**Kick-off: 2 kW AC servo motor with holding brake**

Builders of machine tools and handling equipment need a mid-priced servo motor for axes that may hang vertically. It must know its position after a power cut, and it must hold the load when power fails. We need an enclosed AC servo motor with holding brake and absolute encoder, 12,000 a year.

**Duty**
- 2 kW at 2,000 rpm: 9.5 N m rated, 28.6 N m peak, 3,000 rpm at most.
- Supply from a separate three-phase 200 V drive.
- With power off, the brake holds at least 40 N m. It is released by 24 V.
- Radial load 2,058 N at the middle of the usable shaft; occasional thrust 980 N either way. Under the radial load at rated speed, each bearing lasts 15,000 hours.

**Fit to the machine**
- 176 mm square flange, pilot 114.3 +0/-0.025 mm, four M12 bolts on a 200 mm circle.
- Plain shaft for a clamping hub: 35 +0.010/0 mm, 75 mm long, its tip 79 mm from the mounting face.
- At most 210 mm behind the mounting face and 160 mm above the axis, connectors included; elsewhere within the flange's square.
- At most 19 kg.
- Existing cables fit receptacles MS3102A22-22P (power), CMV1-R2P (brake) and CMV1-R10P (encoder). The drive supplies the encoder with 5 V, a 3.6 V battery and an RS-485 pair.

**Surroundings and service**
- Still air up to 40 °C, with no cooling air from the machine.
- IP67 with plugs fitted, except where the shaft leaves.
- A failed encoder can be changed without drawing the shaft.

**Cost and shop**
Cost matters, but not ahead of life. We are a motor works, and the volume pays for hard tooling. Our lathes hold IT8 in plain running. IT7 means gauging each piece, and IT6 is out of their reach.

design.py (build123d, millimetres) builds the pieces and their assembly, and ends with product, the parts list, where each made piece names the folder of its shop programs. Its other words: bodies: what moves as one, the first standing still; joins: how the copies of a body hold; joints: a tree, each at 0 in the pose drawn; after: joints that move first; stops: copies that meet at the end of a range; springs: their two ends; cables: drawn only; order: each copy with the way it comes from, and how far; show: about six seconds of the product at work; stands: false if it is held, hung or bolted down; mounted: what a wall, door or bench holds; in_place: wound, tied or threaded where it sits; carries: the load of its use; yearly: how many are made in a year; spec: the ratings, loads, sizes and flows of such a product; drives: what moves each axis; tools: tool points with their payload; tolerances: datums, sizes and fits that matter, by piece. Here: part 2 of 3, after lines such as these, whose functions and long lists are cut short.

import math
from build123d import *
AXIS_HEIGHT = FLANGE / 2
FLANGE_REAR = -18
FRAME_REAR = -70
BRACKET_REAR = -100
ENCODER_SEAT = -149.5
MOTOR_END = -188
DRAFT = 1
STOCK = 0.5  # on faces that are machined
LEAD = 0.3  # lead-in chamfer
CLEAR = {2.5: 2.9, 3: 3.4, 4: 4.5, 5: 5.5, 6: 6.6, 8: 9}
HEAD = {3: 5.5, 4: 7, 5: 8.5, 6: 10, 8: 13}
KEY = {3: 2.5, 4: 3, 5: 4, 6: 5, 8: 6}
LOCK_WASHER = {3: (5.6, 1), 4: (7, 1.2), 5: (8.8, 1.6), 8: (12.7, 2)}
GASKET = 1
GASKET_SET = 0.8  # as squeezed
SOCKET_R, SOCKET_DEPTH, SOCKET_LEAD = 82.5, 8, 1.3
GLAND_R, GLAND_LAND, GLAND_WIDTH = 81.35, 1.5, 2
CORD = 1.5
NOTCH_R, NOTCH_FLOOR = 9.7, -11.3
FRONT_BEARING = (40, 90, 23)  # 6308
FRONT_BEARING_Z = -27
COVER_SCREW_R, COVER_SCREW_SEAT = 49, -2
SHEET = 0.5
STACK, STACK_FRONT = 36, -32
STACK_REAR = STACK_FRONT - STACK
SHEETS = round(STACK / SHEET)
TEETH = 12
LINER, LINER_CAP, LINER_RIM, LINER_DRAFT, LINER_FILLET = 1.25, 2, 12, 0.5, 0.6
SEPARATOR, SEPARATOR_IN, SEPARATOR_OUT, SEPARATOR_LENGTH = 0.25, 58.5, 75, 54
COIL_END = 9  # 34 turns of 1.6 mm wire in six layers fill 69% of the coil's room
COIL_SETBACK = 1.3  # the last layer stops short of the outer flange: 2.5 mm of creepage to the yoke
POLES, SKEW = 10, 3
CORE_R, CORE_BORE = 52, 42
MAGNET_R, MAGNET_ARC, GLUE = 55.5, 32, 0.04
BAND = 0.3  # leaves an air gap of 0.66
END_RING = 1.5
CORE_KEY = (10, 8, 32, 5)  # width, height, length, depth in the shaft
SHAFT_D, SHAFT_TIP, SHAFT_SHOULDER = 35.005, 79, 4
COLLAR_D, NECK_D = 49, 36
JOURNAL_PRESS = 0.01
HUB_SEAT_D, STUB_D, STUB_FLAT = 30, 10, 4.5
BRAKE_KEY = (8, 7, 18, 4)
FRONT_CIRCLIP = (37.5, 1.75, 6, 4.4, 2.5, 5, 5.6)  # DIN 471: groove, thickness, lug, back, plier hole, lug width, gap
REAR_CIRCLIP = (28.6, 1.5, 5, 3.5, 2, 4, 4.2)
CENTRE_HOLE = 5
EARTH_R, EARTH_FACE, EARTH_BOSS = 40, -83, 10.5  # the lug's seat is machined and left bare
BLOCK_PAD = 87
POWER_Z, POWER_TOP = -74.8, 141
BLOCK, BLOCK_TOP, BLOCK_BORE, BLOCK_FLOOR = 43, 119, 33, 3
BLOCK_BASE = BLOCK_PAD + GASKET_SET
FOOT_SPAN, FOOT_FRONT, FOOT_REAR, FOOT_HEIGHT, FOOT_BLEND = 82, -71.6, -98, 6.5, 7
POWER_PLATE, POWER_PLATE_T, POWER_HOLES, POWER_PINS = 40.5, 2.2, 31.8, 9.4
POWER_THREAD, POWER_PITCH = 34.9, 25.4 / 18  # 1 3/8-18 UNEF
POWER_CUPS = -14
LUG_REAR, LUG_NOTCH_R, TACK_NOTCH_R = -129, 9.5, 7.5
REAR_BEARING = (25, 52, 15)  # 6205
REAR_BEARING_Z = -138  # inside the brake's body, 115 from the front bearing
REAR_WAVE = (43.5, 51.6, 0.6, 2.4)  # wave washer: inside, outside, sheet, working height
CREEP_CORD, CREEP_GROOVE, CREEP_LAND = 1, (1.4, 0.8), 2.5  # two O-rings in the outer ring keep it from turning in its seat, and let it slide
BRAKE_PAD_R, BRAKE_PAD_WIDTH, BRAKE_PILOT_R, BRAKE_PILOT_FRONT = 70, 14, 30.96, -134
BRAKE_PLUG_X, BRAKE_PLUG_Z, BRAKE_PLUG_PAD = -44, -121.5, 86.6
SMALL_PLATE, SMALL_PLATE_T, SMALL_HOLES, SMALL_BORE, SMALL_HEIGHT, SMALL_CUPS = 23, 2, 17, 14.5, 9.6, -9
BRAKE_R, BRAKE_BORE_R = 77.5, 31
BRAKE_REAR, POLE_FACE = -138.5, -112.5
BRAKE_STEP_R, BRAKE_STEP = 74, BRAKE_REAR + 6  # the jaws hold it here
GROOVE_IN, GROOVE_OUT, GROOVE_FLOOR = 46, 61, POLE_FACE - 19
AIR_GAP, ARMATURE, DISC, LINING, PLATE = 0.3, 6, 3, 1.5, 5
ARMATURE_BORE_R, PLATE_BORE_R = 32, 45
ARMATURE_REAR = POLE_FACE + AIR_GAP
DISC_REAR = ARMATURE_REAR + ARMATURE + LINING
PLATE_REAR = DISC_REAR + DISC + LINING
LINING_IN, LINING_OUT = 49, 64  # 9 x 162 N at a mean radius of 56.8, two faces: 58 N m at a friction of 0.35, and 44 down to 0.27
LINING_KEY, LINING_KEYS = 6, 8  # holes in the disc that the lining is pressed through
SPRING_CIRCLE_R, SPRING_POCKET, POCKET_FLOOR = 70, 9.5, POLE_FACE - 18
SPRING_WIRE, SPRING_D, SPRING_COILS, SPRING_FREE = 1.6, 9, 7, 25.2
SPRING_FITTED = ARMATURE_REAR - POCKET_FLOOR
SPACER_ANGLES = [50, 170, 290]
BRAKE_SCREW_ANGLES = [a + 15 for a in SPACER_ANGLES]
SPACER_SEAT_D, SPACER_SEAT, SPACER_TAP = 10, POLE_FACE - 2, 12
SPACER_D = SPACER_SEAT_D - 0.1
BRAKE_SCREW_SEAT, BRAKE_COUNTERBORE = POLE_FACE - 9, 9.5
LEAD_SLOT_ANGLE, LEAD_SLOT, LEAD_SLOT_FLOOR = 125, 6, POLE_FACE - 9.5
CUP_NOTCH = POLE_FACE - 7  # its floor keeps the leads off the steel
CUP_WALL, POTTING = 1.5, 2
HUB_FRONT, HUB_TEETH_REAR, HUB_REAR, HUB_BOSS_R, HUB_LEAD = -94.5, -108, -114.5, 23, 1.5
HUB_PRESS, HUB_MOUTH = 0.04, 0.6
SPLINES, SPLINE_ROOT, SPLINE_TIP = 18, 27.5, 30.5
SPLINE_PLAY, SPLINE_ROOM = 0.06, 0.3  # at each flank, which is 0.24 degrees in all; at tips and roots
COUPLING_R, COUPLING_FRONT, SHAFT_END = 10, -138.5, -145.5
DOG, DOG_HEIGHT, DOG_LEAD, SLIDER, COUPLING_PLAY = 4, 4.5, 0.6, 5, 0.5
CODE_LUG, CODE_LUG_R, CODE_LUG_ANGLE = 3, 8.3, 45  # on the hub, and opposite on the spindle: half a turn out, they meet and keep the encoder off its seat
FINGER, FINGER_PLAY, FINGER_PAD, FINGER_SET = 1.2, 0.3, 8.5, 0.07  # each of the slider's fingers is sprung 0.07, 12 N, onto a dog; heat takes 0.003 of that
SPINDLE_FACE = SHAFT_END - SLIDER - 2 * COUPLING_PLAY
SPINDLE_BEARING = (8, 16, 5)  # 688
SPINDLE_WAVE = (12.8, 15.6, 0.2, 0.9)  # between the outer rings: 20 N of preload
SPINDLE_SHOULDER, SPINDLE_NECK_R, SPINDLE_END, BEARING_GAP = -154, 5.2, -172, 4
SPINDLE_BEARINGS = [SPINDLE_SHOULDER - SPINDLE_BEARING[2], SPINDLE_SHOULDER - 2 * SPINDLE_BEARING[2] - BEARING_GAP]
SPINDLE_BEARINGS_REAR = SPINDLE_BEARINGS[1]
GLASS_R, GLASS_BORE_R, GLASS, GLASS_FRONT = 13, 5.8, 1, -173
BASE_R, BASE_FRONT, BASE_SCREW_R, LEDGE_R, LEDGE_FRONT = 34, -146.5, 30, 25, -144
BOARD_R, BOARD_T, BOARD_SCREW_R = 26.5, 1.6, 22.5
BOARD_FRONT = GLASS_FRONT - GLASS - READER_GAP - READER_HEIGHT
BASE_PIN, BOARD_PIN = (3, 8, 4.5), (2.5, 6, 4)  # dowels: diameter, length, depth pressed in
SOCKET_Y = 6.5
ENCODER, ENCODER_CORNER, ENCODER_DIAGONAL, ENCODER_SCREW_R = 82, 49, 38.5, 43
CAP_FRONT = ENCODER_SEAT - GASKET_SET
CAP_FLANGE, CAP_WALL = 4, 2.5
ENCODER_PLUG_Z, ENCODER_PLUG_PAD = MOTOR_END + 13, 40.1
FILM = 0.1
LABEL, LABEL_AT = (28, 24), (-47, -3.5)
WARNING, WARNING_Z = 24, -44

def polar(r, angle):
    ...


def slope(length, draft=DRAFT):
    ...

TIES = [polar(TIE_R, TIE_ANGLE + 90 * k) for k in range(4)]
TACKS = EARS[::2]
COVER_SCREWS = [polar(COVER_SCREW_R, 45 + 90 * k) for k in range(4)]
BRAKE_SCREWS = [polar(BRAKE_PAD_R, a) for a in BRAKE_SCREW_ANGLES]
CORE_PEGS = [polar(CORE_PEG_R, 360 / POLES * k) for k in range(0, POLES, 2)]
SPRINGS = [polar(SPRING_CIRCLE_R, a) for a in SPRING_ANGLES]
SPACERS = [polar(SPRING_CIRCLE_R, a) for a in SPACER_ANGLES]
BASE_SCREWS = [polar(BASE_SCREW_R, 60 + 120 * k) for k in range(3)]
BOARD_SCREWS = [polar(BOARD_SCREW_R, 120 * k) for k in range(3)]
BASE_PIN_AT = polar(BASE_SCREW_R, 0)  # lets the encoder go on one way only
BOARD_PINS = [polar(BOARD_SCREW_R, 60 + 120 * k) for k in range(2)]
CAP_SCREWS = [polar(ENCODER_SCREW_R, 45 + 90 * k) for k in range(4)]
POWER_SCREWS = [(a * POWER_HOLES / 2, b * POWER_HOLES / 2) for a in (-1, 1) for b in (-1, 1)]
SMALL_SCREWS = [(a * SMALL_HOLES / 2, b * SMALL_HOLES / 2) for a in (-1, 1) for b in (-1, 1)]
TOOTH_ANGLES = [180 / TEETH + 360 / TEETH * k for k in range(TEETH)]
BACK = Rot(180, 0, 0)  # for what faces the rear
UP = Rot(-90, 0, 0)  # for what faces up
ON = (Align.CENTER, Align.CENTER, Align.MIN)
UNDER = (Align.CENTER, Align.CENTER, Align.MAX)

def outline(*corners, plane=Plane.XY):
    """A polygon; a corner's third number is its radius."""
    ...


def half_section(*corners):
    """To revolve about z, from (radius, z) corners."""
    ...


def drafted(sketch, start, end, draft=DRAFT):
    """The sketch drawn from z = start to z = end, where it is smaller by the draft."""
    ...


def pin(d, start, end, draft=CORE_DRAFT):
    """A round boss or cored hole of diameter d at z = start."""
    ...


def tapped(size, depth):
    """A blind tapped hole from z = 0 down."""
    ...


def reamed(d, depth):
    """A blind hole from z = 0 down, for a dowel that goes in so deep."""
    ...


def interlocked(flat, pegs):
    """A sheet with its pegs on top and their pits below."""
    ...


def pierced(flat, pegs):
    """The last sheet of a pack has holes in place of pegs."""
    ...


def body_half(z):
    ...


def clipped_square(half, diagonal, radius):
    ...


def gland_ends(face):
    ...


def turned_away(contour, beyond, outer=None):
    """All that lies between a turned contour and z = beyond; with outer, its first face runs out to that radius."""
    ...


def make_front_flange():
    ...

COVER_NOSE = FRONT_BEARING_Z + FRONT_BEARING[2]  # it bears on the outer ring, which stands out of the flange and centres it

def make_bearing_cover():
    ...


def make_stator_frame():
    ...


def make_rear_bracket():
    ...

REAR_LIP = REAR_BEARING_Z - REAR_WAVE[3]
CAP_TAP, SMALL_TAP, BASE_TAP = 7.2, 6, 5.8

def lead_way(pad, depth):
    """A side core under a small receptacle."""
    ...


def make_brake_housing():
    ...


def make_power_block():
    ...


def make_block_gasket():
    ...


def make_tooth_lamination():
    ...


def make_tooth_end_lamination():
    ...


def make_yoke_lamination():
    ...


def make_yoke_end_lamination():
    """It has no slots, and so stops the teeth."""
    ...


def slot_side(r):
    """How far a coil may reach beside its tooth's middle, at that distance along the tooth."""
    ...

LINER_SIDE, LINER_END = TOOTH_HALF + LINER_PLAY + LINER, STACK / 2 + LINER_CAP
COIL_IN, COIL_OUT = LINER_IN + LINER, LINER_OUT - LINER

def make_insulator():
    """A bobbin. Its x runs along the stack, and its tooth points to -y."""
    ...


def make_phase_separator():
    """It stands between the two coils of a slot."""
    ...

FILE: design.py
def make_coil():
    """The winding of one tooth, about the middle of the stack."""
    widest = COIL_OUT - COIL_SETBACK
    with BuildPart() as coil:
        for x, half in ((COIL_IN, slot_side(COIL_IN)), (widest, slot_side(widest)), (COIL_OUT, slot_side(widest) - COIL_SETBACK)):
            with BuildSketch(Plane.YZ.offset(x)):
                RectangleRounded(2 * half, 2 * (LINER_END + COIL_END), COIL_END + 1)
        loft(ruled=True)
        for x, more in ((COIL_IN, LINER_FILLET), (COIL_IN + LINER_FILLET, 0), (COIL_OUT - LINER_FILLET, 0), (COIL_OUT, LINER_FILLET)):
            with BuildSketch(Plane.YZ.offset(x)):
                RectangleRounded(2 * (LINER_SIDE + more), 2 * (LINER_END + more), 1.4 + more)
        loft(ruled=True, mode=Mode.SUBTRACT)
    return coil.part


# ---------------------------------------------------------------- rotor

FRONT_GROOVE = COVER_NOSE + FRONT_CIRCLIP[1] + 0.1
REAR_GROOVE = HUB_REAR - REAR_CIRCLIP[1] - 0.1
CORE_FRONT, CORE_REAR = STACK_FRONT + END_RING, STACK_REAR - END_RING
REAR_JOURNAL = REAR_BEARING_Z + REAR_BEARING[2]
CORE_KEY_Z, BRAKE_KEY_Z = (STACK_FRONT + STACK_REAR) / 2, (HUB_FRONT + HUB_REAR) / 2
SET_SCREW_Z = (COUPLING_FRONT + SHAFT_END) / 2
# Lengths of the shaft: diameter, from z, to z, chamfer, ground or not
SHAFT_FRONT = [(SHAFT_D, SHAFT_TIP, SHAFT_SHOULDER, 1, True), (FRONT_BEARING[0] - 0.2, SHAFT_SHOULDER, COVER_NOSE + 1, 0.8, False),
               (FRONT_BEARING[0] + JOURNAL_PRESS, COVER_NOSE + 1, FRONT_BEARING_Z, 0.1, True), (COLLAR_D, FRONT_BEARING_Z, CORE_FRONT, 0.5, False)]
SHAFT_REAR = [(STUB_D - 0.02, SHAFT_END, COUPLING_FRONT, 0.5, True), (REAR_BEARING[0] + JOURNAL_PRESS, COUPLING_FRONT, REAR_JOURNAL, 0.5, True), (HUB_SEAT_D - 0.2, REAR_JOURNAL, HUB_REAR - 1, 0.3, False),
              (HUB_SEAT_D + HUB_PRESS, HUB_REAR - 1, HUB_FRONT, 0.12, True), (NECK_D, HUB_FRONT, CORE_REAR - 1, 0.5, False), (CORE_BORE + 0.05, CORE_REAR - 1, CORE_FRONT, 0.8, True)]


def shaft_contour(lengths, stock=0):
    """From an end of the shaft to its collar; stock is left for the grinder."""
    points = []
    for d, start, end, lead, ground in lengths:
        more, way = stock * ground, math.copysign(1, end - start)
        if not points or d / 2 - lead > points[-1][0] + 0.01:
            points.append((d / 2 - lead, start))
        points += [(d / 2 + more, start + way * (lead + more)), (d / 2 + more, end)]
    return points


def make_shaft():
    sink = slope(CENTRE_HOLE / 2, 60)
    with BuildPart() as shaft:
        front, rear = shaft_contour(SHAFT_FRONT), shaft_contour(SHAFT_REAR)
        revolve(half_section((0, SHAFT_TIP - sink), (CENTRE_HOLE / 2, SHAFT_TIP), *front, *rear[::-1], (CENTRE_HOLE / 2, SHAFT_END), (0, SHAFT_END + sink)))
        for groove, start, end in ((FRONT_CIRCLIP[0], COVER_NOSE, FRONT_GROOVE), (REAR_CIRCLIP[0], HUB_REAR, REAR_GROOVE)):
            revolve(half_section((groove / 2, start), (30, start), (30, end), (groove / 2, end)), mode=Mode.SUBTRACT)
        for (width, height, length, depth), d, z in ((CORE_KEY, CORE_BORE, CORE_KEY_Z), (BRAKE_KEY, HUB_SEAT_D, BRAKE_KEY_Z)):
            with BuildSketch(Plane.YZ.offset(d / 2 - depth)):
                with Locations((0, z)):
                    SlotOverall(length, width, rotation=90)
            extrude(amount=height, mode=Mode.SUBTRACT)
        with Locations((STUB_FLAT, 0, SET_SCREW_Z)):
            Box(2, STUB_D, 5, align=(Align.MIN, Align.CENTER, Align.CENTER), mode=Mode.SUBTRACT)  # for the set screw
    return shaft.part


def keyed_bore(d, key, stock=0):
    width, height, _, depth = key
    with BuildSketch() as bore:
        Circle(d / 2 - stock)
        with Locations((d / 2 - depth + height + 0.3, 0)):
            RectangleRounded(d / 2, width + 0.04, 0.3, align=(Align.MAX, Align.CENTER))
    return bore.sketch


def core_outline():
    """The poles lie half the skew off the keyway, so the rear pack, turned over, gives the second row its offset."""
    with BuildSketch() as flat:
        Circle(CORE_R)
        with PolarLocations(CORE_R, POLES, SKEW / 2 + 180 / POLES):
            Rectangle(1.6, 3.4)  # ribs that place the magnets
        with PolarLocations(36, POLES, 180 / POLES):
            Circle(3, mode=Mode.SUBTRACT)
        add(keyed_bore(CORE_BORE, CORE_KEY), mode=Mode.SUBTRACT)
    return flat.sketch


def make_rotor_lamination():
    with BuildPart() as lamination:
        add(interlocked(core_outline(), CORE_PEGS))
    return lamination.part


def make_rotor_end_lamination():
    with BuildPart() as lamination:
        extrude(pierced(core_outline(), CORE_PEGS), amount=SHEET)
    return lamination.part


def make_balance_ring():
    with BuildPart() as ring:
        Cylinder(MAGNET_R, END_RING, align=ON)
        Hole(CORE_BORE / 2)
    return ring.part


def make_magnet():
    with BuildPart() as magnet:
        revolve(Rot(0, 0, -MAGNET_ARC / 2) * half_section((CORE_R + GLUE, 0), (MAGNET_R, 0), (MAGNET_R, STACK / 2), (CORE_R + GLUE, STACK / 2)), revolution_arc=MAGNET_ARC)
    return magnet.part


def make_magnet_band():
    with BuildPart() as band:
        Cylinder(MAGNET_R + GLUE + BAND, CORE_FRONT - CORE_REAR, align=ON)
        Hole(MAGNET_R + GLUE)
    return band.part


# ---------------------------------------------------------------- brake

BRAKE_OUTSIDE = [(BRAKE_STEP_R - 0.5, BRAKE_REAR), (BRAKE_STEP_R, BRAKE_REAR + 0.5), (BRAKE_STEP_R, BRAKE_STEP), (BRAKE_R, BRAKE_STEP + 1), (BRAKE_R, POLE_FACE - 0.5), (BRAKE_R - 0.5, POLE_FACE)]
BRAKE_BORE = [(BRAKE_BORE_R + 0.5, POLE_FACE), (BRAKE_BORE_R, POLE_FACE - 0.5), (BRAKE_BORE_R, BRAKE_REAR + 0.5), (BRAKE_BORE_R + 0.5, BRAKE_REAR)]


def lead_slot():
    with BuildPart() as slot:
        with Locations(Rot(0, 0, LEAD_SLOT_ANGLE) * Pos((GROOVE_IN + GROOVE_OUT) / 2, 0, LEAD_SLOT_FLOOR)):
            Box(30, LEAD_SLOT, 10, align=(Align.MIN, Align.CENTER, Align.MIN))
    return slot.part


FORGE_STOCK, FORGE_DRAFT, FORGE_INNER_DRAFT = 1.2, 5, 7
BRAKE_PARTING = (POLE_FACE + BRAKE_REAR) / 2


def forge_brake_body():
    """A ring with the coil's groove sunk into it."""
    top, bottom, floor = POLE_FACE + FORGE_STOCK, BRAKE_REAR - FORGE_STOCK, GROOVE_FLOOR + FORGE_STOCK
    outer, bore, lean = BRAKE_R + FORGE_STOCK, BRAKE_BORE_R - FORGE_STOCK, slope(top - floor, FORGE_INNER_DRAFT)
    groove = [(GROOVE_OUT - FORGE_STOCK, top, 2), (GROOVE_OUT - FORGE_STOCK - lean, floor, 3), (GROOVE_IN + FORGE_STOCK + lean, floor, 3), (GROOVE_IN + FORGE_STOCK, top, 2)]
    with BuildPart() as ring:
        revolve(half_section((outer, bottom, 2), (outer + slope(top - BRAKE_PARTING, FORGE_DRAFT), BRAKE_PARTING), (outer, top, 2), *groove,
                             (bore, top, 2), (bore - slope(top - BRAKE_PARTING, FORGE_INNER_DRAFT), BRAKE_PARTING), (bore, bottom, 2)))
    return ring.part


def make_brake_body():
    with BuildPart() as body:
        revolve(half_section(*BRAKE_OUTSIDE, (GROOVE_OUT, POLE_FACE), (GROOVE_OUT, GROOVE_FLOOR), (GROOVE_IN, GROOVE_FLOOR), (GROOVE_IN, POLE_FACE), *BRAKE_BORE))
        with Locations(*[(x, y, POLE_FACE) for x, y in SPRINGS]):
            Hole(SPRING_POCKET / 2, POLE_FACE - POCKET_FLOOR)
        with Locations(*[(x, y, SPACER_SEAT) for x, y in SPACERS]):
            Cylinder(SPACER_SEAT_D / 2, POLE_FACE - SPACER_SEAT, align=ON, mode=Mode.SUBTRACT)
            add(tapped(5, SPACER_TAP), mode=Mode.SUBTRACT)
        with Locations(*[(x, y, POLE_FACE) for x, y in BRAKE_SCREWS]):
            CounterBoreHole(CLEAR[5] / 2, BRAKE_COUNTERBORE / 2, POLE_FACE - BRAKE_SCREW_SEAT)
        add(lead_slot(), mode=Mode.SUBTRACT)
    return body.part


CUP_RIM = POLE_FACE - 0.5
CUP_LEAN = slope(CUP_RIM - GROOVE_FLOOR)
CUP_IN, CUP_OUT = GROOVE_IN + 0.15, GROOVE_OUT - 0.15
CUP_FLOOR = GROOVE_FLOOR + CUP_WALL


def make_coil_cup():
    """Its notch for the leads faces -y. It is widest at the notch's floor, and its gate lies just below, free in the brake body's slot."""
    with BuildPart() as cup:
        revolve(half_section((CUP_IN, CUP_RIM), (CUP_IN + CUP_LEAN, GROOVE_FLOOR, 1.5), (CUP_OUT - slope(CUP_NOTCH - GROOVE_FLOOR), GROOVE_FLOOR, 1.5), (CUP_OUT, CUP_NOTCH),
                             (CUP_OUT - slope(CUP_RIM - CUP_NOTCH), CUP_RIM), (CUP_OUT - CUP_WALL, CUP_RIM),
                             (CUP_OUT - CUP_LEAN - CUP_WALL, CUP_FLOOR, 0.5), (CUP_IN + CUP_LEAN + CUP_WALL, CUP_FLOOR, 0.5), (CUP_IN + CUP_WALL, CUP_RIM)))
        with BuildSketch(mode=Mode.PRIVATE) as notch:
            with Locations((0, -GROOVE_OUT)):
                Rectangle(LEAD_SLOT, 8)
        add(drafted(notch.sketch, CUP_RIM, CUP_NOTCH, 3), mode=Mode.SUBTRACT)
    return cup.part


WINDING_IN, WINDING_OUT = CUP_IN + CUP_LEAN + CUP_WALL, CUP_OUT - CUP_LEAN - CUP_WALL


def make_brake_coil():
    with BuildPart() as coil:
        revolve(half_section((WINDING_IN, CUP_FLOOR, 1), (WINDING_OUT, CUP_FLOOR, 1), (WINDING_OUT, CUP_RIM - POTTING), (WINDING_IN, CUP_RIM - POTTING)))
    return coil.part


def make_potting():
    with BuildPart() as resin:
        revolve(half_section((CUP_IN + CUP_WALL + 0.04, CUP_RIM), (CUP_OUT - CUP_WALL - 0.04, CUP_RIM), (CUP_OUT - CUP_WALL - 0.04, CUP_RIM - POTTING), (CUP_IN + CUP_WALL + 0.04, CUP_RIM - POTTING)))
    return resin.part


def make_brake_spring():
    with BuildPart() as spring:
        Cylinder(SPRING_D / 2, SPRING_FITTED, align=ON)
        Hole(SPRING_D / 2 - SPRING_WIRE)
    return spring.part


SPACER_LENGTH = PLATE_REAR - SPACER_SEAT  # spacers and armature are ground and the lined disc is faced, each to its size, which holds the air gap within 0.06


def spacer_contour(stock=0):
    """With a lead-in at both ends."""
    end = [(CLEAR[5] / 2, -stock), (SPACER_D / 2 - 0.7 - stock, -stock), (SPACER_D / 2 - 0.2, 0.5), (SPACER_D / 2, 0.5)]
    return [*end, *[(r, SPACER_LENGTH - z) for r, z in end[::-1]]]


def make_brake_spacer():
    with BuildPart() as spacer:
        revolve(half_section(*spacer_contour()))
    return spacer.part


def notched_ring(bore_r, spacer_slots=False):
    """Armature and plate; the brake's fixing screws and their key pass through the notches."""
    with BuildSketch() as flat:
        Circle(BRAKE_R)
        with PolarLocations(BRAKE_PAD_R + 10, len(BRAKE_SCREWS), BRAKE_SCREW_ANGLES[0]):
            SlotCenterToCenter(20, BRAKE_COUNTERBORE, mode=Mode.SUBTRACT)
        if spacer_slots:
            with PolarLocations(SPRING_CIRCLE_R + 9.5, len(SPACERS), SPACER_ANGLES[0]):
                SlotCenterToCenter(20, SPACER_D + 0.25, mode=Mode.SUBTRACT)  # the spacers take its torque
        fillet([v for v in flat.vertices() if math.hypot(v.X, v.Y) > BRAKE_R - 0.1 and abs(v.Y) > 0.1], 2)
        Circle(bore_r, mode=Mode.SUBTRACT)
    return flat.sketch


def armature_outline():
    return notched_ring(ARMATURE_BORE_R, spacer_slots=True)


def make_armature():
    with BuildPart() as armature:
        extrude(armature_outline(), amount=ARMATURE)
    return armature.part


SUNK_HEAD = 11.2  # ISO 10642 M5


def make_brake_plate():
    with BuildPart() as plate:
        extrude(notched_ring(PLATE_BORE_R), amount=PLATE)
        with Locations(*[(x, y, PLATE) for x, y in SPACERS]):
            CounterSinkHole(CLEAR[5] / 2, SUNK_HEAD / 2, counter_sink_angle=90)
    return plate.part


def spline_outline(play=0, room=0):
    """Teeth with parallel flanks; play widens them, and room deepens tips and roots only."""
    half = math.pi * SPLINE_ROOT / SPLINES / 2 + play
    root, tip = SPLINE_ROOT + room, SPLINE_TIP + room
    tooth = [(r, side * math.degrees(math.asin(half / r))) for r, side in ((root, -1), (tip, -1), (tip, 1), (root, 1))]
    return outline(*[(*polar(r, 360 / SPLINES * k + a), 0.6) for k in range(SPLINES) for r, a in tooth])


DISC_R = LINING_OUT - LINING


def disc_outline(splines=True):
    with BuildSketch() as flat:
        Circle(DISC_R)
        with PolarLocations((LINING_IN + DISC_R) / 2, LINING_KEYS):
            Circle(LINING_KEY / 2, mode=Mode.SUBTRACT)
        if splines:
            add(spline_outline(SPLINE_PLAY, SPLINE_ROOM), mode=Mode.SUBTRACT)
    return flat.sketch


def make_brake_disc():
    with BuildPart() as disc:
        extrude(disc_outline(), amount=DISC)
    return disc.part


def mould_lining(stock=0):
    """Pressed onto both faces of the disc and round its rim."""
    low, high, lean = -LINING - stock, DISC + LINING + stock, slope(LINING + stock, 3)
    rim = LINING_OUT - slope(DISC / 2 + LINING + stock, 3)
    with BuildPart() as lining:
        revolve(half_section((LINING_IN, 0), (LINING_IN + lean, low), (rim, low), (LINING_OUT, DISC / 2), (rim, high), (LINING_IN + lean, high), (LINING_IN, DISC)))
        extrude(disc_outline(splines=False), amount=DISC, mode=Mode.SUBTRACT)
    return lining.part


def make_lining():
    with BuildPart() as lining:
        add(mould_lining())
    return lining.part


HUB_LENGTH, HUB_TEETH = HUB_FRONT - HUB_REAR, HUB_TEETH_REAR - HUB_REAR


def sinter_brake_hub(stock=0):
    """From its rear face forward: a boss, then the teeth, whose ends are chamfered to find the disc."""
    with BuildPart() as hub:
        with BuildSketch(Plane.XY.offset(HUB_TEETH)):
            add(spline_outline())
        extrude(amount=HUB_LENGTH - HUB_TEETH)
        flat = SPLINE_TIP - 0.3
        revolve(half_section((flat - HUB_LEAD, HUB_TEETH), (flat, HUB_TEETH + HUB_LEAD), (SPLINE_TIP + 1, HUB_TEETH + HUB_LEAD), (SPLINE_TIP + 1, HUB_TEETH)), mode=Mode.SUBTRACT)
        Cylinder(HUB_BOSS_R, HUB_LENGTH, align=ON)
        extrude(keyed_bore(HUB_SEAT_D, BRAKE_KEY, stock), amount=HUB_LENGTH, mode=Mode.SUBTRACT)
        mouth = HUB_SEAT_D / 2
        revolve(half_section((0, HUB_LENGTH), (mouth + HUB_MOUTH, HUB_LENGTH), (mouth, HUB_LENGTH - HUB_MOUTH), (0, HUB_LENGTH - HUB_MOUTH)), mode=Mode.SUBTRACT)
    return hub.part


def make_brake_hub():
    with BuildPart() as hub:
        add(sinter_brake_hub())
    return hub.part


# ---------------------------------------------------------------- coupling and encoder

COUPLING_LENGTH = COUPLING_FRONT - SHAFT_END


def dogs(top, way):
    """Two dogs along y, with a lead-in on their flanks; they end at z = top and point that way along z."""
    flank = [(DOG / 2, top - way * DOG_HEIGHT), (DOG / 2, top - way * DOG_LEAD), (DOG / 2 - DOG_LEAD, top)]
    with BuildPart() as pair:
        extrude(outline(*[*flank, *[(-x, z) for x, z in flank[::-1]]][::way], plane=Plane.XZ), amount=COUPLING_R + 1, both=True)
        with Locations((0, 0, top)):
            Cylinder(COUPLING_R, 2 * DOG_HEIGHT + 1, mode=Mode.INTERSECT)
            Cylinder(STUB_D / 2, 2 * DOG_HEIGHT + 1, mode=Mode.SUBTRACT)
    return pair.part


def make_coupling_hub():
    """Its dogs point to -z, across the set screw."""
    with BuildPart() as hub:
        Cylinder(COUPLING_R, COUPLING_LENGTH, align=ON)
        Hole(STUB_D / 2)
        add(dogs(-DOG_HEIGHT, -1))
        with Locations((*polar(CODE_LUG_R, CODE_LUG_ANGLE), 0)):
            Cylinder(CODE_LUG / 2, DOG_HEIGHT, align=UNDER)
        with Locations(Pos(COUPLING_R, 0, COUPLING_LENGTH / 2) * Rot(0, 90, 0)):
            Cylinder(2, COUPLING_R, align=UNDER, mode=Mode.SUBTRACT)
    return hub.part


FINGER_IN = DOG / 2 + FINGER_PLAY


def make_coupling_slider():
    """A cross of four forks; each finger is a leaf spring with a pad at its tip."""
    inner, outer, pad = FINGER_IN, FINGER_IN + FINGER, DOG / 2 - FINGER_SET
    finger = [(inner + FINGER, inner, 0.5), (FINGER_PAD - 1.5, inner), (FINGER_PAD - 0.5, pad), (FINGER_PAD + 0.5, pad), (FINGER_PAD + 1, inner), (FINGER_PAD + 1, outer)]
    quarter = [*[(c[0], -c[1], *c[2:]) for c in finger[::-1]], *finger, (outer, outer, 0.5)]
    turns = [(1, 0), (0, 1), (-1, 0), (0, -1)]
    with BuildPart() as slider:
        with BuildSketch():
            add(outline(*[(c * x - s * y, s * x + c * y, *r) for c, s in turns for x, y, *r in quarter]))
            RectangleRounded(2 * inner, 2 * inner, 0.6, mode=Mode.SUBTRACT)
        extrude(amount=SLIDER / 2, both=True)
    return slider.part


SPINDLE_R = SPINDLE_BEARING[0] / 2 + 0.004
SPINDLE_TOP = SPINDLE_FACE + DOG_HEIGHT
SPINDLE_CONTOUR = [(SPINDLE_R - LEAD, SPINDLE_END), (SPINDLE_R, SPINDLE_END + LEAD), (SPINDLE_R, SPINDLE_SHOULDER), (SPINDLE_NECK_R, SPINDLE_SHOULDER), (SPINDLE_NECK_R, SPINDLE_FACE - 2),
                   (COUPLING_R, SPINDLE_FACE - 2), (COUPLING_R, SPINDLE_FACE)]


def make_encoder_spindle():
    with BuildPart() as spindle:
        revolve(half_section((0, SPINDLE_END), *SPINDLE_CONTOUR, (0, SPINDLE_FACE)))
        add(dogs(SPINDLE_TOP, 1), rotation=(0, 0, 90))
        with Locations((*polar(CODE_LUG_R, CODE_LUG_ANGLE + 180), SPINDLE_FACE)):
            Cylinder(CODE_LUG / 2, DOG_HEIGHT, align=ON)
    return spindle.part


# Spacers between the spindle's bearings: bore, outside, length
INNER_SPACER = (SPINDLE_BEARING[0] + 0.1, 10, BEARING_GAP)
OUTER_SPACER = (SPINDLE_WAVE[0], SPINDLE_BEARING[1] - 0.1, BEARING_GAP - SPINDLE_WAVE[3])


def make_inner_spacer():
    with BuildPart() as spacer:
        Cylinder(INNER_SPACER[1] / 2, INNER_SPACER[2], align=ON)
        Hole(INNER_SPACER[0] / 2)
    return spacer.part


def make_outer_spacer():
    with BuildPart() as spacer:
        Cylinder(OUTER_SPACER[1] / 2, OUTER_SPACER[2], align=ON)
        Hole(OUTER_SPACER[0] / 2)
    return spacer.part


GLASS_REAR = GLASS_FRONT - GLASS
DISC_HUB_BORE_R, TURN_MAGNET, MAGNET_SEAT = 3.99, 8, 8.1
GLASS_SEAT_R = GLASS_BORE_R - 0.08  # room to centre the disc by its track, within 0.005, on the turning spindle before its glue is cured
DISC_HUB_CONTOUR = [(GLASS_SEAT_R - 0.2, GLASS_REAR), (GLASS_SEAT_R, GLASS_REAR + 0.2), (GLASS_SEAT_R, GLASS_FRONT), (9, GLASS_FRONT), (9, GLASS_FRONT + 2),
                    (SPINDLE_NECK_R, GLASS_FRONT + 2), (SPINDLE_NECK_R, SPINDLE_BEARINGS_REAR)]
DISC_HUB_BORE = [(DISC_HUB_BORE_R + 0.2, SPINDLE_BEARINGS_REAR), (DISC_HUB_BORE_R, SPINDLE_BEARINGS_REAR - 0.2), (DISC_HUB_BORE_R, SPINDLE_END), (MAGNET_SEAT / 2, SPINDLE_END), (MAGNET_SEAT / 2, GLASS_REAR)]


def make_disc_hub():
    with BuildPart() as hub:
        revolve(half_section(*DISC_HUB_CONTOUR, *DISC_HUB_BORE))
    return hub.part


def make_code_disc():
    with BuildPart() as disc:
        Cylinder(GLASS_R, GLASS, align=ON)
        Hole(GLASS_BORE_R)
    return disc.part


BASE_SEAT_R = SPINDLE_BEARING[1] / 2 + 0.01  # the rear outer ring is bonded against the lip; the front one slides under the wave washer
BASE_RIM = [(BASE_R - 0.02 - LEAD, BASE_FRONT), (BASE_R - 0.02, BASE_FRONT - LEAD), (BASE_R - 0.02, ENCODER_SEAT - 1)]
BASE_SEAT = [(BASE_SEAT_R + LEAD, SPINDLE_SHOULDER), (BASE_SEAT_R, SPINDLE_SHOULDER - LEAD), (BASE_SEAT_R, SPINDLE_BEARINGS_REAR), (6.5, SPINDLE_BEARINGS_REAR)]
BASE_PARTING = BASE_FRONT + STOCK
BASE_BOSS_END = SPINDLE_BEARINGS_REAR - 2
BOARD_TAP, PIN_PLAY = 6, 0.1


def cast_encoder_base():
    """A flange, a drum that carries the board, and a boss for the spindle's bearings."""
    end = BOARD_FRONT - STOCK
    with BuildPart() as base:
        revolve(half_section((11.9, BASE_PARTING), (BASE_R + 0.5, BASE_PARTING), (BASE_R + 0.35, ENCODER_SEAT), (BOARD_R + 0.5, ENCODER_SEAT), (BOARD_R, end), (BOARD_R - 2, end),
                             (BOARD_R - 2.8, ENCODER_SEAT, 1), (14.6, ENCODER_SEAT, 1), (14.3, SPINDLE_SHOULDER - 2.5, 2), (11.4, SPINDLE_SHOULDER - 2.5, 1), (11, BASE_BOSS_END, 1), (7.1, BASE_BOSS_END),
                             (7, SPINDLE_BEARINGS_REAR + STOCK), (BASE_SEAT_R - 0.8, SPINDLE_BEARINGS_REAR + STOCK), (BASE_SEAT_R - 0.3, SPINDLE_SHOULDER), (11.5, SPINDLE_SHOULDER, 0.8)))
        with Locations(*BOARD_SCREWS, *BOARD_PINS):
            add(pin(7.2, ENCODER_SEAT + 1, end, 1.5))
    return base.part


def make_encoder_base():
    with BuildPart() as base:
        add(cast_encoder_base())
        revolve(half_section((0, BASE_FRONT), *BASE_RIM, (40, BASE_RIM[-1][1]), (40, -140), (0, -140)), mode=Mode.SUBTRACT)
        revolve(turned_away(BASE_SEAT, -140), mode=Mode.SUBTRACT)
        with Locations((0, 0, BOARD_FRONT)):
            Cylinder(BASE_R, 1, align=UNDER, mode=Mode.SUBTRACT)
        with Locations(*BASE_SCREWS):
            Hole(CLEAR[3] / 2, 160)
        with Locations(BASE_PIN_AT):
            Hole((BASE_PIN[0] + PIN_PLAY) / 2, 160)
        with Locations(*[Pos(x, y, BOARD_FRONT) * BACK for x, y in BOARD_SCREWS]):
            add(tapped(2.5, BOARD_TAP), mode=Mode.SUBTRACT)
        with Locations(*[Pos(x, y, BOARD_FRONT) * BACK for x, y in BOARD_PINS]):
            add(reamed(BOARD_PIN[0], BOARD_PIN[2]), mode=Mode.SUBTRACT)
    return base.part


BOARD_PIN_HOLES = [(x, -y) for x, y in BOARD_PINS]  # the board lies turned over


def make_encoder_board():
    """Its underside, with the reader and the turn sensors, faces the disc."""
    with BuildPart() as board:
        Cylinder(BOARD_R, BOARD_T, align=ON)
        with Locations(*BOARD_SCREWS):
            Hole(2.7 / 2)
        with Locations(*BOARD_PIN_HOLES):
            Hole((BOARD_PIN[0] + PIN_PLAY) / 2)
    return board.part


ENCODER_PLUG, ENCODER_PLUG_DEPTH = (0, ENCODER_PLUG_PAD, ENCODER_PLUG_Z), 10
CAP_PAD_FRONT = ENCODER_PLUG_Z + SMALL_PLATE / 2 + 1


def cast_encoder_cover():
    half = ENCODER / 2
    with BuildPart() as cover:
        add(drafted(clipped_square(half + 0.1, ENCODER_CORNER, 3), CAP_FRONT, CAP_FRONT - CAP_FLANGE))
        add(drafted(clipped_square(half, ENCODER_DIAGONAL, 6), CAP_FRONT - CAP_FLANGE, MOTOR_END))
        fillet(cover.faces().sort_by(Axis.Z)[0].edges(), 1)
        add(drafted(clipped_square(half - CAP_WALL, ENCODER_DIAGONAL - CAP_WALL, 4), CAP_FRONT, MOTOR_END + CAP_WALL, 1.5), mode=Mode.SUBTRACT)
        add(drafted(outline((-12, 31), (12, 31), (12, half - 1.5), (-12, half - 1.5)), MOTOR_END + CAP_WALL - 1, CAP_PAD_FRONT, DRAFT))  # backs the receptacle's screws
        add(lead_way(ENCODER_PLUG, ENCODER_PLUG_DEPTH), mode=Mode.SUBTRACT)
    return cover.part


def make_encoder_cover():
    with BuildPart() as cover:
        add(cast_encoder_cover())
        with Locations(*CAP_SCREWS):
            Hole(CLEAR[4] / 2, 190)
        with Locations(Pos(0, ENCODER_PLUG_PAD, CAP_PAD_FRONT) * UP):
            Box(50, 40, 5, align=(Align.CENTER, Align.MIN, Align.MIN), mode=Mode.SUBTRACT)
        with Locations(Pos(*ENCODER_PLUG) * UP), Locations(*SMALL_SCREWS):
            add(tapped(2.5, SMALL_TAP), mode=Mode.SUBTRACT)
    return cover.part


def cover_gasket_outline():
    with BuildSketch() as flat:
        add(clipped_square(ENCODER / 2, ENCODER_CORNER, 3))
        Circle(BASE_R + 1.5, mode=Mode.SUBTRACT)
        with Locations(*CAP_SCREWS):
            Circle(CLEAR[4] / 2, mode=Mode.SUBTRACT)
    return flat.sketch


def make_cover_gasket():
    with BuildPart() as gasket:
        extrude(cover_gasket_outline(), amount=GASKET)
    return gasket.part


def rating_label_outline():
    with BuildSketch() as flat:
        RectangleRounded(*LABEL, 1)
    return flat.sketch


def make_rating_label():
    with BuildPart() as label:
        extrude(rating_label_outline(), amount=FILM)
    return label.part


def warning_label_outline():
    return outline(*[(*polar(WARNING / math.sqrt(3), 90 + 120 * k), 1) for k in range(3)])


def make_warning_label():
    with BuildPart() as label:
        extrude(warning_label_outline(), amount=FILM)
    return label.part


# ---------------------------------------------------------------- bought parts


def hex_socket(key, top, depth):
    with BuildPart() as socket:
        with BuildSketch(Plane.XY.offset(top)):
            RegularPolygon(key / 2, 6, major_radius=False)
        extrude(amount=-depth)
    return socket.part


def shank(size, length):
    tip = min(0.12 * size, 0.6)
    return [(size / 2, tip - length), (size / 2 - tip, -length), (0, -length)]

def make_cap_screw(size, length):
    head = HEAD[size] / 2
    with BuildPart() as screw:
        revolve(half_section((0, size), (head - size / 10, size), (head, 0.9 * size), (head, 0), (size / 2, 0), *shank(size, length)))
        add(hex_socket(KEY[size], size, 0.55 * size), mode=Mode.SUBTRACT)
    return screw.part


def make_sunk_screw(length):
    with BuildPart() as screw:
        revolve(half_section((0, 0), (SUNK_HEAD / 2, 0), (2.5, 2.5 - SUNK_HEAD / 2), *shank(5, length)))
        add(hex_socket(3, 0, 2.2), mode=Mode.SUBTRACT)
    return screw.part


def make_pan_screw(length):
    with BuildPart() as screw:
        revolve(half_section((0, 2.1), (2.5, 2.1, 1.2), (2.5, 0), (1.25, 0), *shank(2.5, length)))
        with Locations((0, 0, 2.1)):
            Box(2.8, 0.6, 1.2, align=UNDER, mode=Mode.SUBTRACT)
            Box(0.6, 2.8, 1.2, align=UNDER, mode=Mode.SUBTRACT)
    return screw.part


def make_set_screw():
    with BuildPart() as screw:
        revolve(half_section((0, 0), (2, 0), *shank(4, 5)))
        add(hex_socket(2, 0, 1.95), mode=Mode.SUBTRACT)
    return screw.part


def make_lock_washer(size):
    d, thick = LOCK_WASHER[size]
    with BuildPart() as washer:
        Cylinder(d / 2, thick, align=ON)
        Hole(size / 2 + 0.1)
        with Locations(Location((d / 2, 0, thick / 2), (30, 0, 0))):
            Box(d / 2, 0.12 * thick + 0.1, 4 * thick, mode=Mode.SUBTRACT)
    return washer.part


def make_plain_washer():
    with BuildPart() as washer:
        Cylinder(5, 1, align=ON)
        Hole(2.65)
    return washer.part


def make_inner_ring(bore, outside, width):
    with BuildPart() as ring:
        Cylinder(bore / 2 + 0.16 * (outside - bore), width, align=ON)
        Hole(bore / 2)
        with Locations((0, 0, width / 2)):
            Torus((bore + outside) / 4, 0.14 * (outside - bore) + 0.02, mode=Mode.SUBTRACT)
    return ring.part


def make_outer_ring(bore, outside, width):
    """With its balls and seals."""
    seal, land, lip = bore / 2 + 0.16 * (outside - bore) + 0.1, outside / 2 - 0.16 * (outside - bore), 0.3 + 0.08 * width
    with BuildPart() as ring:
        revolve(half_section((seal, 0.3), (land, 0.3), (land, 0), (outside / 2, 0, 0.06 * width), (outside / 2, width, 0.06 * width), (land, width), (land, width - 0.3), (seal, width - 0.3),
                             (seal, width - lip), (land, width - lip), (land, lip), (seal, lip)))
        with Locations((0, 0, width / 2)):
            Torus((bore + outside) / 4, 0.14 * (outside - bore))  # the row of balls
    return ring.part


def make_circlip(groove, thick, lug, back, hole, wide, gap):
    inner, across = groove / 2, gap / 2 + wide / 2
    with BuildPart() as ring:
        with BuildSketch() as flat:
            with Locations((0, 0.2 * back)):
                Circle(inner + 0.8 * back)
            with Locations((-across, -0.6 * inner), (across, -0.6 * inner)):
                Rectangle(wide, inner + lug, align=(Align.CENTER, Align.MAX))
            Circle(inner + lug, mode=Mode.INTERSECT)
            Circle(inner, mode=Mode.SUBTRACT)
            Rectangle(gap, inner + 2 * lug, align=(Align.CENTER, Align.MAX), mode=Mode.SUBTRACT)
            fillet(flat.vertices(), 0.15 * back)
            down = math.sqrt((inner + lug - hole) ** 2 - across**2)
            with Locations((-across, -down), (across, -down)):
                Circle(hole / 2, mode=Mode.SUBTRACT)
        extrude(amount=thick)
    return ring.part


CREEP_RINGS = [CREEP_LAND, REAR_BEARING[2] - CREEP_LAND]


def make_rear_outer_ring():
    """With its two O-rings, as they are squeezed in the seat."""
    width, depth = CREEP_GROOVE
    floor = REAR_BEARING[1] / 2 - depth
    with BuildPart() as ring:
        add(make_outer_ring(*REAR_BEARING))
        for z in CREEP_RINGS:
            revolve(half_section((floor, z - width / 2), (floor + 1, z - width / 2), (floor + 1, z + width / 2), (floor, z + width / 2)), mode=Mode.SUBTRACT)
            half = 0.55 * CREEP_CORD
            revolve(half_section(*[(r, z + side * half, 0.3) for r, side in ((floor, -1), (floor + depth, -1), (floor + depth, 1), (floor, 1))]))
    return ring.part


def make_dowel(d, length, depth):
    """The end that goes in first lies on z = 0."""
    with BuildPart() as dowel:
        revolve(half_section((0, 0), (0.45 * d, 0), (d / 2, d / 6), (d / 2, length, 0.08 * d), (0, length)))
    return dowel.part


def make_wave_washer(inside, outside, sheet, height):
    wave = (height - sheet) / 2
    rims = [Edge.make_spline([(*polar(d / 2, a), wave + wave * math.cos(math.radians(3 * a))) for a in range(0, 360, 10)], periodic=True) for d in (inside, outside)]
    with BuildPart() as washer:
        extrude(Face.make_surface_from_curves(*rims), amount=sheet, dir=(0, 0, 1))
    return washer.part


def make_key(width, height, length, depth):
    with BuildPart() as key:
        with BuildSketch():
            SlotOverall(length, width)
        extrude(amount=height)
        chamfer(key.edges().group_by(Axis.Z)[0] + key.edges().group_by(Axis.Z)[-1], width / 20)
    return key.part


def make_o_ring():
    """As it lies stretched in its groove."""
    with BuildPart() as ring:
        Torus((GLAND_R + SOCKET_R) / 2, CORD / 2)
    return ring.part


def make_panel_gasket(side, bore, holes, hole):
    with BuildPart() as gasket:
        with BuildSketch():
            RectangleRounded(side, side, side / 12)
            Circle(bore / 2, mode=Mode.SUBTRACT)
            with Locations(*holes):
                Circle(hole / 2, mode=Mode.SUBTRACT)
        extrude(amount=GASKET)
    return gasket.part


POWER_SHELL = POWER_TOP - BLOCK_TOP - GASKET_SET
POWER_CONTACTS = [(a * POWER_PINS / 2, b * POWER_PINS / 2) for a in (-1, 1) for b in (-1, 1)]


def make_power_shell():
    crest = POWER_THREAD / 2
    thread = [point for k in range(10) for z in [POWER_PLATE_T + 1.6 + k * POWER_PITCH] for point in ((crest - 0.6, z), (crest, z + 0.55), (crest, z + 0.85))]
    with BuildPart() as shell:
        with BuildSketch():
            RectangleRounded(POWER_PLATE, POWER_PLATE, 4)
            with Locations(*POWER_SCREWS):
                Circle(1.6, mode=Mode.SUBTRACT)
        extrude(amount=POWER_PLATE_T)
        revolve(half_section((0, -8), (15.5, -8), (15.5, 0), (crest - 0.6, 0), *thread, (crest - 0.8, POWER_SHELL - 3), (crest - 0.8, POWER_SHELL - 0.4), (crest - 1.2, POWER_SHELL),
                             (15.6, POWER_SHELL), (15.3, POWER_SHELL - 0.4), (15.3, 6), (0, 6)))
        with Locations((15.3, 0, 6)):
            Box(2.6, 2, POWER_SHELL - 8, align=ON)  # the key
        with Locations(*POWER_CONTACTS):
            Hole(1.78)
    return shell.part


def make_power_pin():
    with BuildPart() as contact:
        revolve(half_section((0, POWER_CUPS), (1.8, POWER_CUPS), (1.8, POWER_SHELL - 1.5, 1.6), (0, POWER_SHELL - 1.5)))
    return contact.part


def make_small_receptacle(contacts):
    with BuildPart() as shell:
        with BuildSketch():
            RectangleRounded(SMALL_PLATE, SMALL_PLATE, 2)
            with Locations(*SMALL_SCREWS):
                Circle(1.4, mode=Mode.SUBTRACT)
        extrude(amount=SMALL_PLATE_T)
        revolve(half_section((0, -6), (7, -6), (7, 0), (8, 0), (8, SMALL_HEIGHT - 3), (7.5, SMALL_HEIGHT - 2.5), (7.5, SMALL_HEIGHT - 0.4), (7.1, SMALL_HEIGHT), (6.3, SMALL_HEIGHT), (6.3, 1), (0, 1)))
        with PolarLocations(6.3, 4, 45), Locations((0, 0, 1)):
            Box(1.2, 1.4, SMALL_HEIGHT - 2, align=ON)  # the keys
        with Locations(*contacts):
            add(pin(1.6 if len(contacts) == 2 else 1, SMALL_CUPS, SMALL_HEIGHT - 3, 0))
    return shell.part


BRAKE_CONTACTS = [(-2.2, 0), (2.2, 0)]
ENCODER_CONTACTS = [(-1.3, 0), (1.3, 0), *[polar(4, 22.5 + 45 * k) for k in range(8)]]

RING_TERMINAL_BARE_HOLE = 4.3  # hole in the palm
RING_TERMINAL_BARE_B = 8  # palm width
RING_TERMINAL_BARE_T = 1.6  # palm thickness
RING_TERMINAL_BARE_L = 18  # length overall
RING_TERMINAL_BARE_TUBE = 4.2  # tube diameter
RING_TERMINAL_BARE_INNER = 2.6  # tube bore
RING_TERMINAL_BARE_BARREL = 7  # tube length for the crimp


def make_ring_terminal_bare_lug():
    end = RING_TERMINAL_BARE_L - RING_TERMINAL_BARE_B / 2
    with BuildPart() as lug:
        with BuildSketch():
            Circle(RING_TERMINAL_BARE_B / 2)
            with Locations((RING_TERMINAL_BARE_B / 4, 0)):
                Rectangle(RING_TERMINAL_BARE_B / 2 + 0.2, RING_TERMINAL_BARE_B)
            Circle(RING_TERMINAL_BARE_HOLE / 2, mode=Mode.SUBTRACT)
        extrude(amount=RING_TERMINAL_BARE_T)
        with BuildSketch(Plane.YZ.offset(RING_TERMINAL_BARE_B / 2)):  # the flat palm opens into the tube
            with Locations((0, RING_TERMINAL_BARE_T / 2)):
                RectangleRounded(RING_TERMINAL_BARE_B, RING_TERMINAL_BARE_T, 0.2 * RING_TERMINAL_BARE_T)
        with BuildSketch(Plane.YZ.offset(end - RING_TERMINAL_BARE_BARREL)):
            with Locations((0, RING_TERMINAL_BARE_TUBE / 2)):
                RectangleRounded(RING_TERMINAL_BARE_TUBE, RING_TERMINAL_BARE_TUBE, RING_TERMINAL_BARE_TUBE / 2 - 0.02)  # as good as round
        loft()
        with BuildSketch(Plane.YZ.offset(end - RING_TERMINAL_BARE_BARREL)):
            with Locations((0, RING_TERMINAL_BARE_TUBE / 2)):
                Circle(RING_TERMINAL_BARE_TUBE / 2)
        extrude(amount=RING_TERMINAL_BARE_BARREL)
        with BuildSketch(Plane.YZ.offset(end)):
            with Locations((0, RING_TERMINAL_BARE_TUBE / 2)):
                Circle(RING_TERMINAL_BARE_INNER / 2)
        extrude(amount=-RING_TERMINAL_BARE_BARREL, mode=Mode.SUBTRACT)
        with Locations((end - RING_TERMINAL_BARE_BARREL + 1.3, 0, RING_TERMINAL_BARE_TUBE)):
            Cylinder(0.8, RING_TERMINAL_BARE_TUBE, mode=Mode.SUBTRACT)  # to see that the wire is home
    return lug.part


def make_turn_magnet():
    with BuildPart() as magnet:
        Cylinder(TURN_MAGNET / 2, SPINDLE_END - GLASS_REAR, align=ON)
    return magnet.part


def make_board_socket():
    """Its mouth faces +y."""
    with BuildPart() as socket:
        Box(13, 8, 5, align=ON)
        with Locations((0, 1, 0.7)):
            Box(10.96, 6, 3.5, align=ON, mode=Mode.SUBTRACT)
    return socket.part


def make_board_plug():
    with BuildPart() as plug:
        with Locations((0, 3, 0.7)):
            Box(11, 10, 3.5, align=ON)
    return plug.part


# ---------------------------------------------------------------- placing: in the product the shaft points to +x

MOTOR = Plane(origin=(0, 0, AXIS_HEIGHT), x_dir=(0, 1, 0), z_dir=(1, 0, 0)).location


def at(z=0, spot=(0, 0), angle=0):
    return MOTOR * Pos(*spot, z) * Rot(0, 0, angle)


def on_top(z, x, height, spot=(0, 0)):
    return Pos(z + spot[0], x + spot[1], AXIS_HEIGHT + height)


def on_side(side, z, height):
    """On the stator frame's drafted flank."""
    return Pos(z, side * body_half(z), AXIS_HEIGHT + height) * Rot(0, 0, side * DRAFT) * Rot(0, 0, 90 + 90 * side) * Rot(90, 0, 0)


def in_keyway(key, d, z):
    return at(z, (d / 2 - key[3], 0)) * Rot(0, 90, 0)


ON_BOARD = at(BOARD_FRONT) * BACK
FOOT_TOP = BLOCK_BASE + FOOT_HEIGHT
POWER_SEAT = BLOCK_TOP + GASKET_SET
SINK = (GASKET - GASKET_SET) / 2

if __name__ == "__main__":
    tooth, core, insulator, coil, magnet, ring = make_tooth_lamination(), make_rotor_lamination(), make_insulator(), make_coil(), make_magnet(), make_balance_ring()
    yoke, core_end, separator, board_pin = make_yoke_lamination(), make_rotor_end_lamination(), make_phase_separator(), make_dowel(*BOARD_PIN)
    spring, spacer, o_ring, power_pin = make_brake_spring(), make_brake_spacer(), make_o_ring(), make_power_pin()
    small_inner, small_outer = make_inner_ring(*SPINDLE_BEARING), make_outer_ring(*SPINDLE_BEARING)
    small_gasket = make_panel_gasket(SMALL_PLATE, SMALL_BORE, SMALL_SCREWS, 2.8)
    lock3, lock5, lock8, washer = make_lock_washer(3), make_lock_washer(5), make_lock_washer(8), make_plain_washer()
    m3x8, m3x10, m4x10, m4x12, m5x18 = make_cap_screw(3, 8), make_cap_screw(3, 10), make_cap_screw(4, 10), make_cap_screw(4, 12), make_cap_screw(5, 18)
    m5x25, m8x25, m8x45, m8x75 = make_cap_screw(5, 25), make_cap_screw(8, 25), make_cap_screw(8, 45), make_cap_screw(8, 75)
    sunk, pan6, pan8 = make_sunk_screw(30), make_pan_screw(6), make_pan_screw(8)
    small_pads = [(BRAKE_PLUG_Z, BRAKE_PLUG_X, BRAKE_PLUG_PAD), (ENCODER_PLUG_Z, 0, ENCODER_PLUG_PAD)]
    assembly = Compound(children=[
        at() * make_front_flange(),  # Front flange-1
        at() * make_bearing_cover(),  # Bearing cover-1
        at() * make_stator_frame(),  # Stator frame-1
        at() * make_rear_bracket(),  # Rear bracket-1
        at() * make_brake_housing(),  # Brake housing-1
        on_top(POWER_Z, 0, BLOCK_BASE) * make_power_block(),  # Power block-1
        at() * make_encoder_cover(),  # Encoder cover-1
        at() * make_shaft(),  # Shaft-1
        at(CORE_FRONT - END_RING) * ring,  # Balance ring-1
        at(CORE_REAR) * ring,  # Balance ring-2
        *[place * core_end for place in (at(STACK_FRONT - SHEET), at(STACK_REAR + SHEET) * BACK)],  # Rotor end lamination
        *[place * Pos(0, 0, -SHEET * (i + 1)) * core for place in (at(STACK_FRONT), at(STACK_REAR) * BACK) for i in range(1, SHEETS // 2)],  # Rotor lamination
        *[at(STACK_FRONT - STACK / 2 * row, angle=360 / POLES * k + SKEW * (1.5 - row)) * magnet for row in (1, 2) for k in range(POLES)],  # Magnet
        at(CORE_REAR) * make_magnet_band(),  # Magnet band-1
        in_keyway(CORE_KEY, CORE_BORE, CORE_KEY_Z) * make_key(*CORE_KEY),  # Core key-1
        at(STACK_FRONT, angle=TOOTH_ANGLES[0]) * make_yoke_end_lamination(),  # Yoke end lamination-1
        *[at(STACK_FRONT - SHEET * (i + 1), angle=TOOTH_ANGLES[0]) * yoke for i in range(SHEETS)],  # Yoke lamination
        at(STACK_FRONT - SHEET, angle=TOOTH_ANGLES[0]) * make_tooth_end_lamination(),  # Tooth end lamination-1
        *[at(STACK_FRONT - SHEET * (i + 1), angle=TOOTH_ANGLES[0]) * tooth for i in range(1, SHEETS)],  # Tooth lamination
        *[at(CORE_KEY_Z, angle=a + 90) * Rot(0, 90, 0) * insulator for a in TOOTH_ANGLES],  # Insulator
        *[at(CORE_KEY_Z, angle=a + 180 / TEETH + 90) * Rot(0, 90, 0) * Pos(0, -(SEPARATOR_IN + SEPARATOR_OUT) / 2, -SEPARATOR / 2) * separator for a in TOOTH_ANGLES],  # Phase separator
        *[at(CORE_KEY_Z, angle=a) * coil for a in TOOTH_ANGLES],  # Stator coil
        at(FRONT_BEARING_Z) * make_inner_ring(*FRONT_BEARING),  # Front bearing inner ring-1
        at(FRONT_BEARING_Z) * make_outer_ring(*FRONT_BEARING),  # Front bearing outer ring-1
        at(COVER_NOSE) * make_circlip(*FRONT_CIRCLIP),  # Front circlip-1
        at(REAR_BEARING_Z) * make_inner_ring(*REAR_BEARING),  # Rear bearing inner ring-1
        at(REAR_BEARING_Z) * make_rear_outer_ring(),  # Rear bearing outer ring-1
        at(REAR_LIP) * make_wave_washer(*REAR_WAVE),  # Wave washer-1
        *[at(sum(gland_ends(z)) / 2) * o_ring for z in (FLANGE_REAR, FRAME_REAR, BRACKET_REAR)],  # O-ring
        at() * make_brake_body(),  # Brake body-1
        at(angle=LEAD_SLOT_ANGLE + 90) * make_coil_cup(),  # Coil cup-1
        at() * make_brake_coil(),  # Brake coil-1
        at() * make_potting(),  # Potting-1
        *[at(POCKET_FLOOR, spot) * spring for spot in SPRINGS],  # Brake spring
        *[at(SPACER_SEAT, spot) * spacer for spot in SPACERS],  # Brake spacer
        at(ARMATURE_REAR) * make_armature(),  # Armature-1
        at(DISC_REAR) * make_brake_disc(),  # Brake disc-1
        at(DISC_REAR) * make_lining(),  # Lining-1
        at(PLATE_REAR) * make_brake_plate(),  # Brake plate-1
        at(HUB_REAR) * make_brake_hub(),  # Brake hub-1
        in_keyway(BRAKE_KEY, HUB_SEAT_D, BRAKE_KEY_Z) * make_key(*BRAKE_KEY),  # Brake key-1
        at(HUB_REAR - REAR_CIRCLIP[1]) * make_circlip(*REAR_CIRCLIP),  # Hub circlip-1
        at(SHAFT_END) * make_coupling_hub(),  # Coupling hub-1
        at(SET_SCREW_Z, (STUB_FLAT + 5, 0)) * Rot(0, 90, 0) * make_set_screw(),  # Set screw-1
        at((SHAFT_END + SPINDLE_FACE) / 2) * make_coupling_slider(),  # Coupling slider-1
        at() * make_encoder_spindle(),  # Encoder spindle-1
        *[at(z) * small_inner for z in SPINDLE_BEARINGS],  # Spindle bearing inner ring
        *[at(z) * small_outer for z in SPINDLE_BEARINGS],  # Spindle bearing outer ring
        at(SPINDLE_BEARINGS[0] - BEARING_GAP) * make_inner_spacer(),  # Inner spacer-1
        at(SPINDLE_BEARINGS[0] - BEARING_GAP) * make_outer_spacer(),  # Outer spacer-1
        at(SPINDLE_BEARINGS[0] - SPINDLE_WAVE[3]) * make_wave_washer(*SPINDLE_WAVE),  # Spindle wave washer-1
        at() * make_encoder_base(),  # Encoder base-1
        at(BASE_FRONT + BASE_PIN[2], BASE_PIN_AT) * BACK * make_dowel(*BASE_PIN),  # Base dowel-1
        *[at(BOARD_FRONT + BOARD_PIN[2], spot) * BACK * board_pin for spot in BOARD_PINS],  # Board dowel
        at() * make_disc_hub(),  # Disc hub-1
        at(GLASS_REAR) * make_code_disc(),  # Code disc-1
        at(GLASS_REAR) * make_turn_magnet(),  # Turn magnet-1
        ON_BOARD * make_encoder_board(),  # Encoder board-1
        ON_BOARD * Pos(0, SOCKET_Y, BOARD_T) * make_board_socket(),  # Board socket-1
        ON_BOARD * Pos(0, SOCKET_Y, BOARD_T) * make_board_plug(),  # Board plug-1
        at(CAP_FRONT - SINK) * make_cover_gasket(),  # Cover gasket-1
        on_top(POWER_Z, 0, BLOCK_PAD - SINK) * make_block_gasket(),  # Block gasket-1
        on_top(POWER_Z, 0, BLOCK_TOP - SINK) * make_panel_gasket(POWER_PLATE, BLOCK_BORE, POWER_SCREWS, 3.2),  # Power gasket-1
        on_top(POWER_Z, 0, POWER_SEAT) * make_power_shell(),  # Power receptacle-1
        *[on_top(POWER_Z, 0, POWER_SEAT, spot) * power_pin for spot in POWER_CONTACTS],  # Power pin
        *[on_top(z, x, pad - SINK) * small_gasket for z, x, pad in small_pads],  # Small gasket
        on_top(BRAKE_PLUG_Z, BRAKE_PLUG_X, BRAKE_PLUG_PAD + GASKET_SET) * make_small_receptacle(BRAKE_CONTACTS),  # Brake receptacle-1
        on_top(ENCODER_PLUG_Z, 0, ENCODER_PLUG_PAD + GASKET_SET) * make_small_receptacle(ENCODER_CONTACTS),  # Encoder receptacle-1
        at(EARTH_FACE, (0, EARTH_R), 90) * make_ring_terminal_bare_lug(),  # Earth lug-1
        at(EARTH_FACE + RING_TERMINAL_BARE_T, (0, EARTH_R)) * make_lock_washer(4),  # Earth washer-1
        at(EARTH_FACE + RING_TERMINAL_BARE_T + LOCK_WASHER[4][1], (0, EARTH_R)) * m4x10,  # Earth screw-1
        on_side(-1, *LABEL_AT) * make_rating_label(),  # Rating label-1
        on_side(1, WARNING_Z, 0) * make_warning_label(),  # Warning label-1
        *[at(COVER_SCREW_SEAT, spot) * m4x12 for spot in COVER_SCREWS],  # Cover screw
        *[at(NOTCH_FLOOR, spot) * lock8 for spot in TIES],  # Lock washer M8
        *[at(BRACKET_REAR, spot) * BACK * lock8 for spot in TACKS],  # Lock washer M8
        *[at(LUG_REAR, spot) * BACK * lock8 for spot in TIES],  # Lock washer M8
        *[at(NOTCH_FLOOR + LOCK_WASHER[8][1], spot) * m8x25 for spot in TIES],  # Flange screw
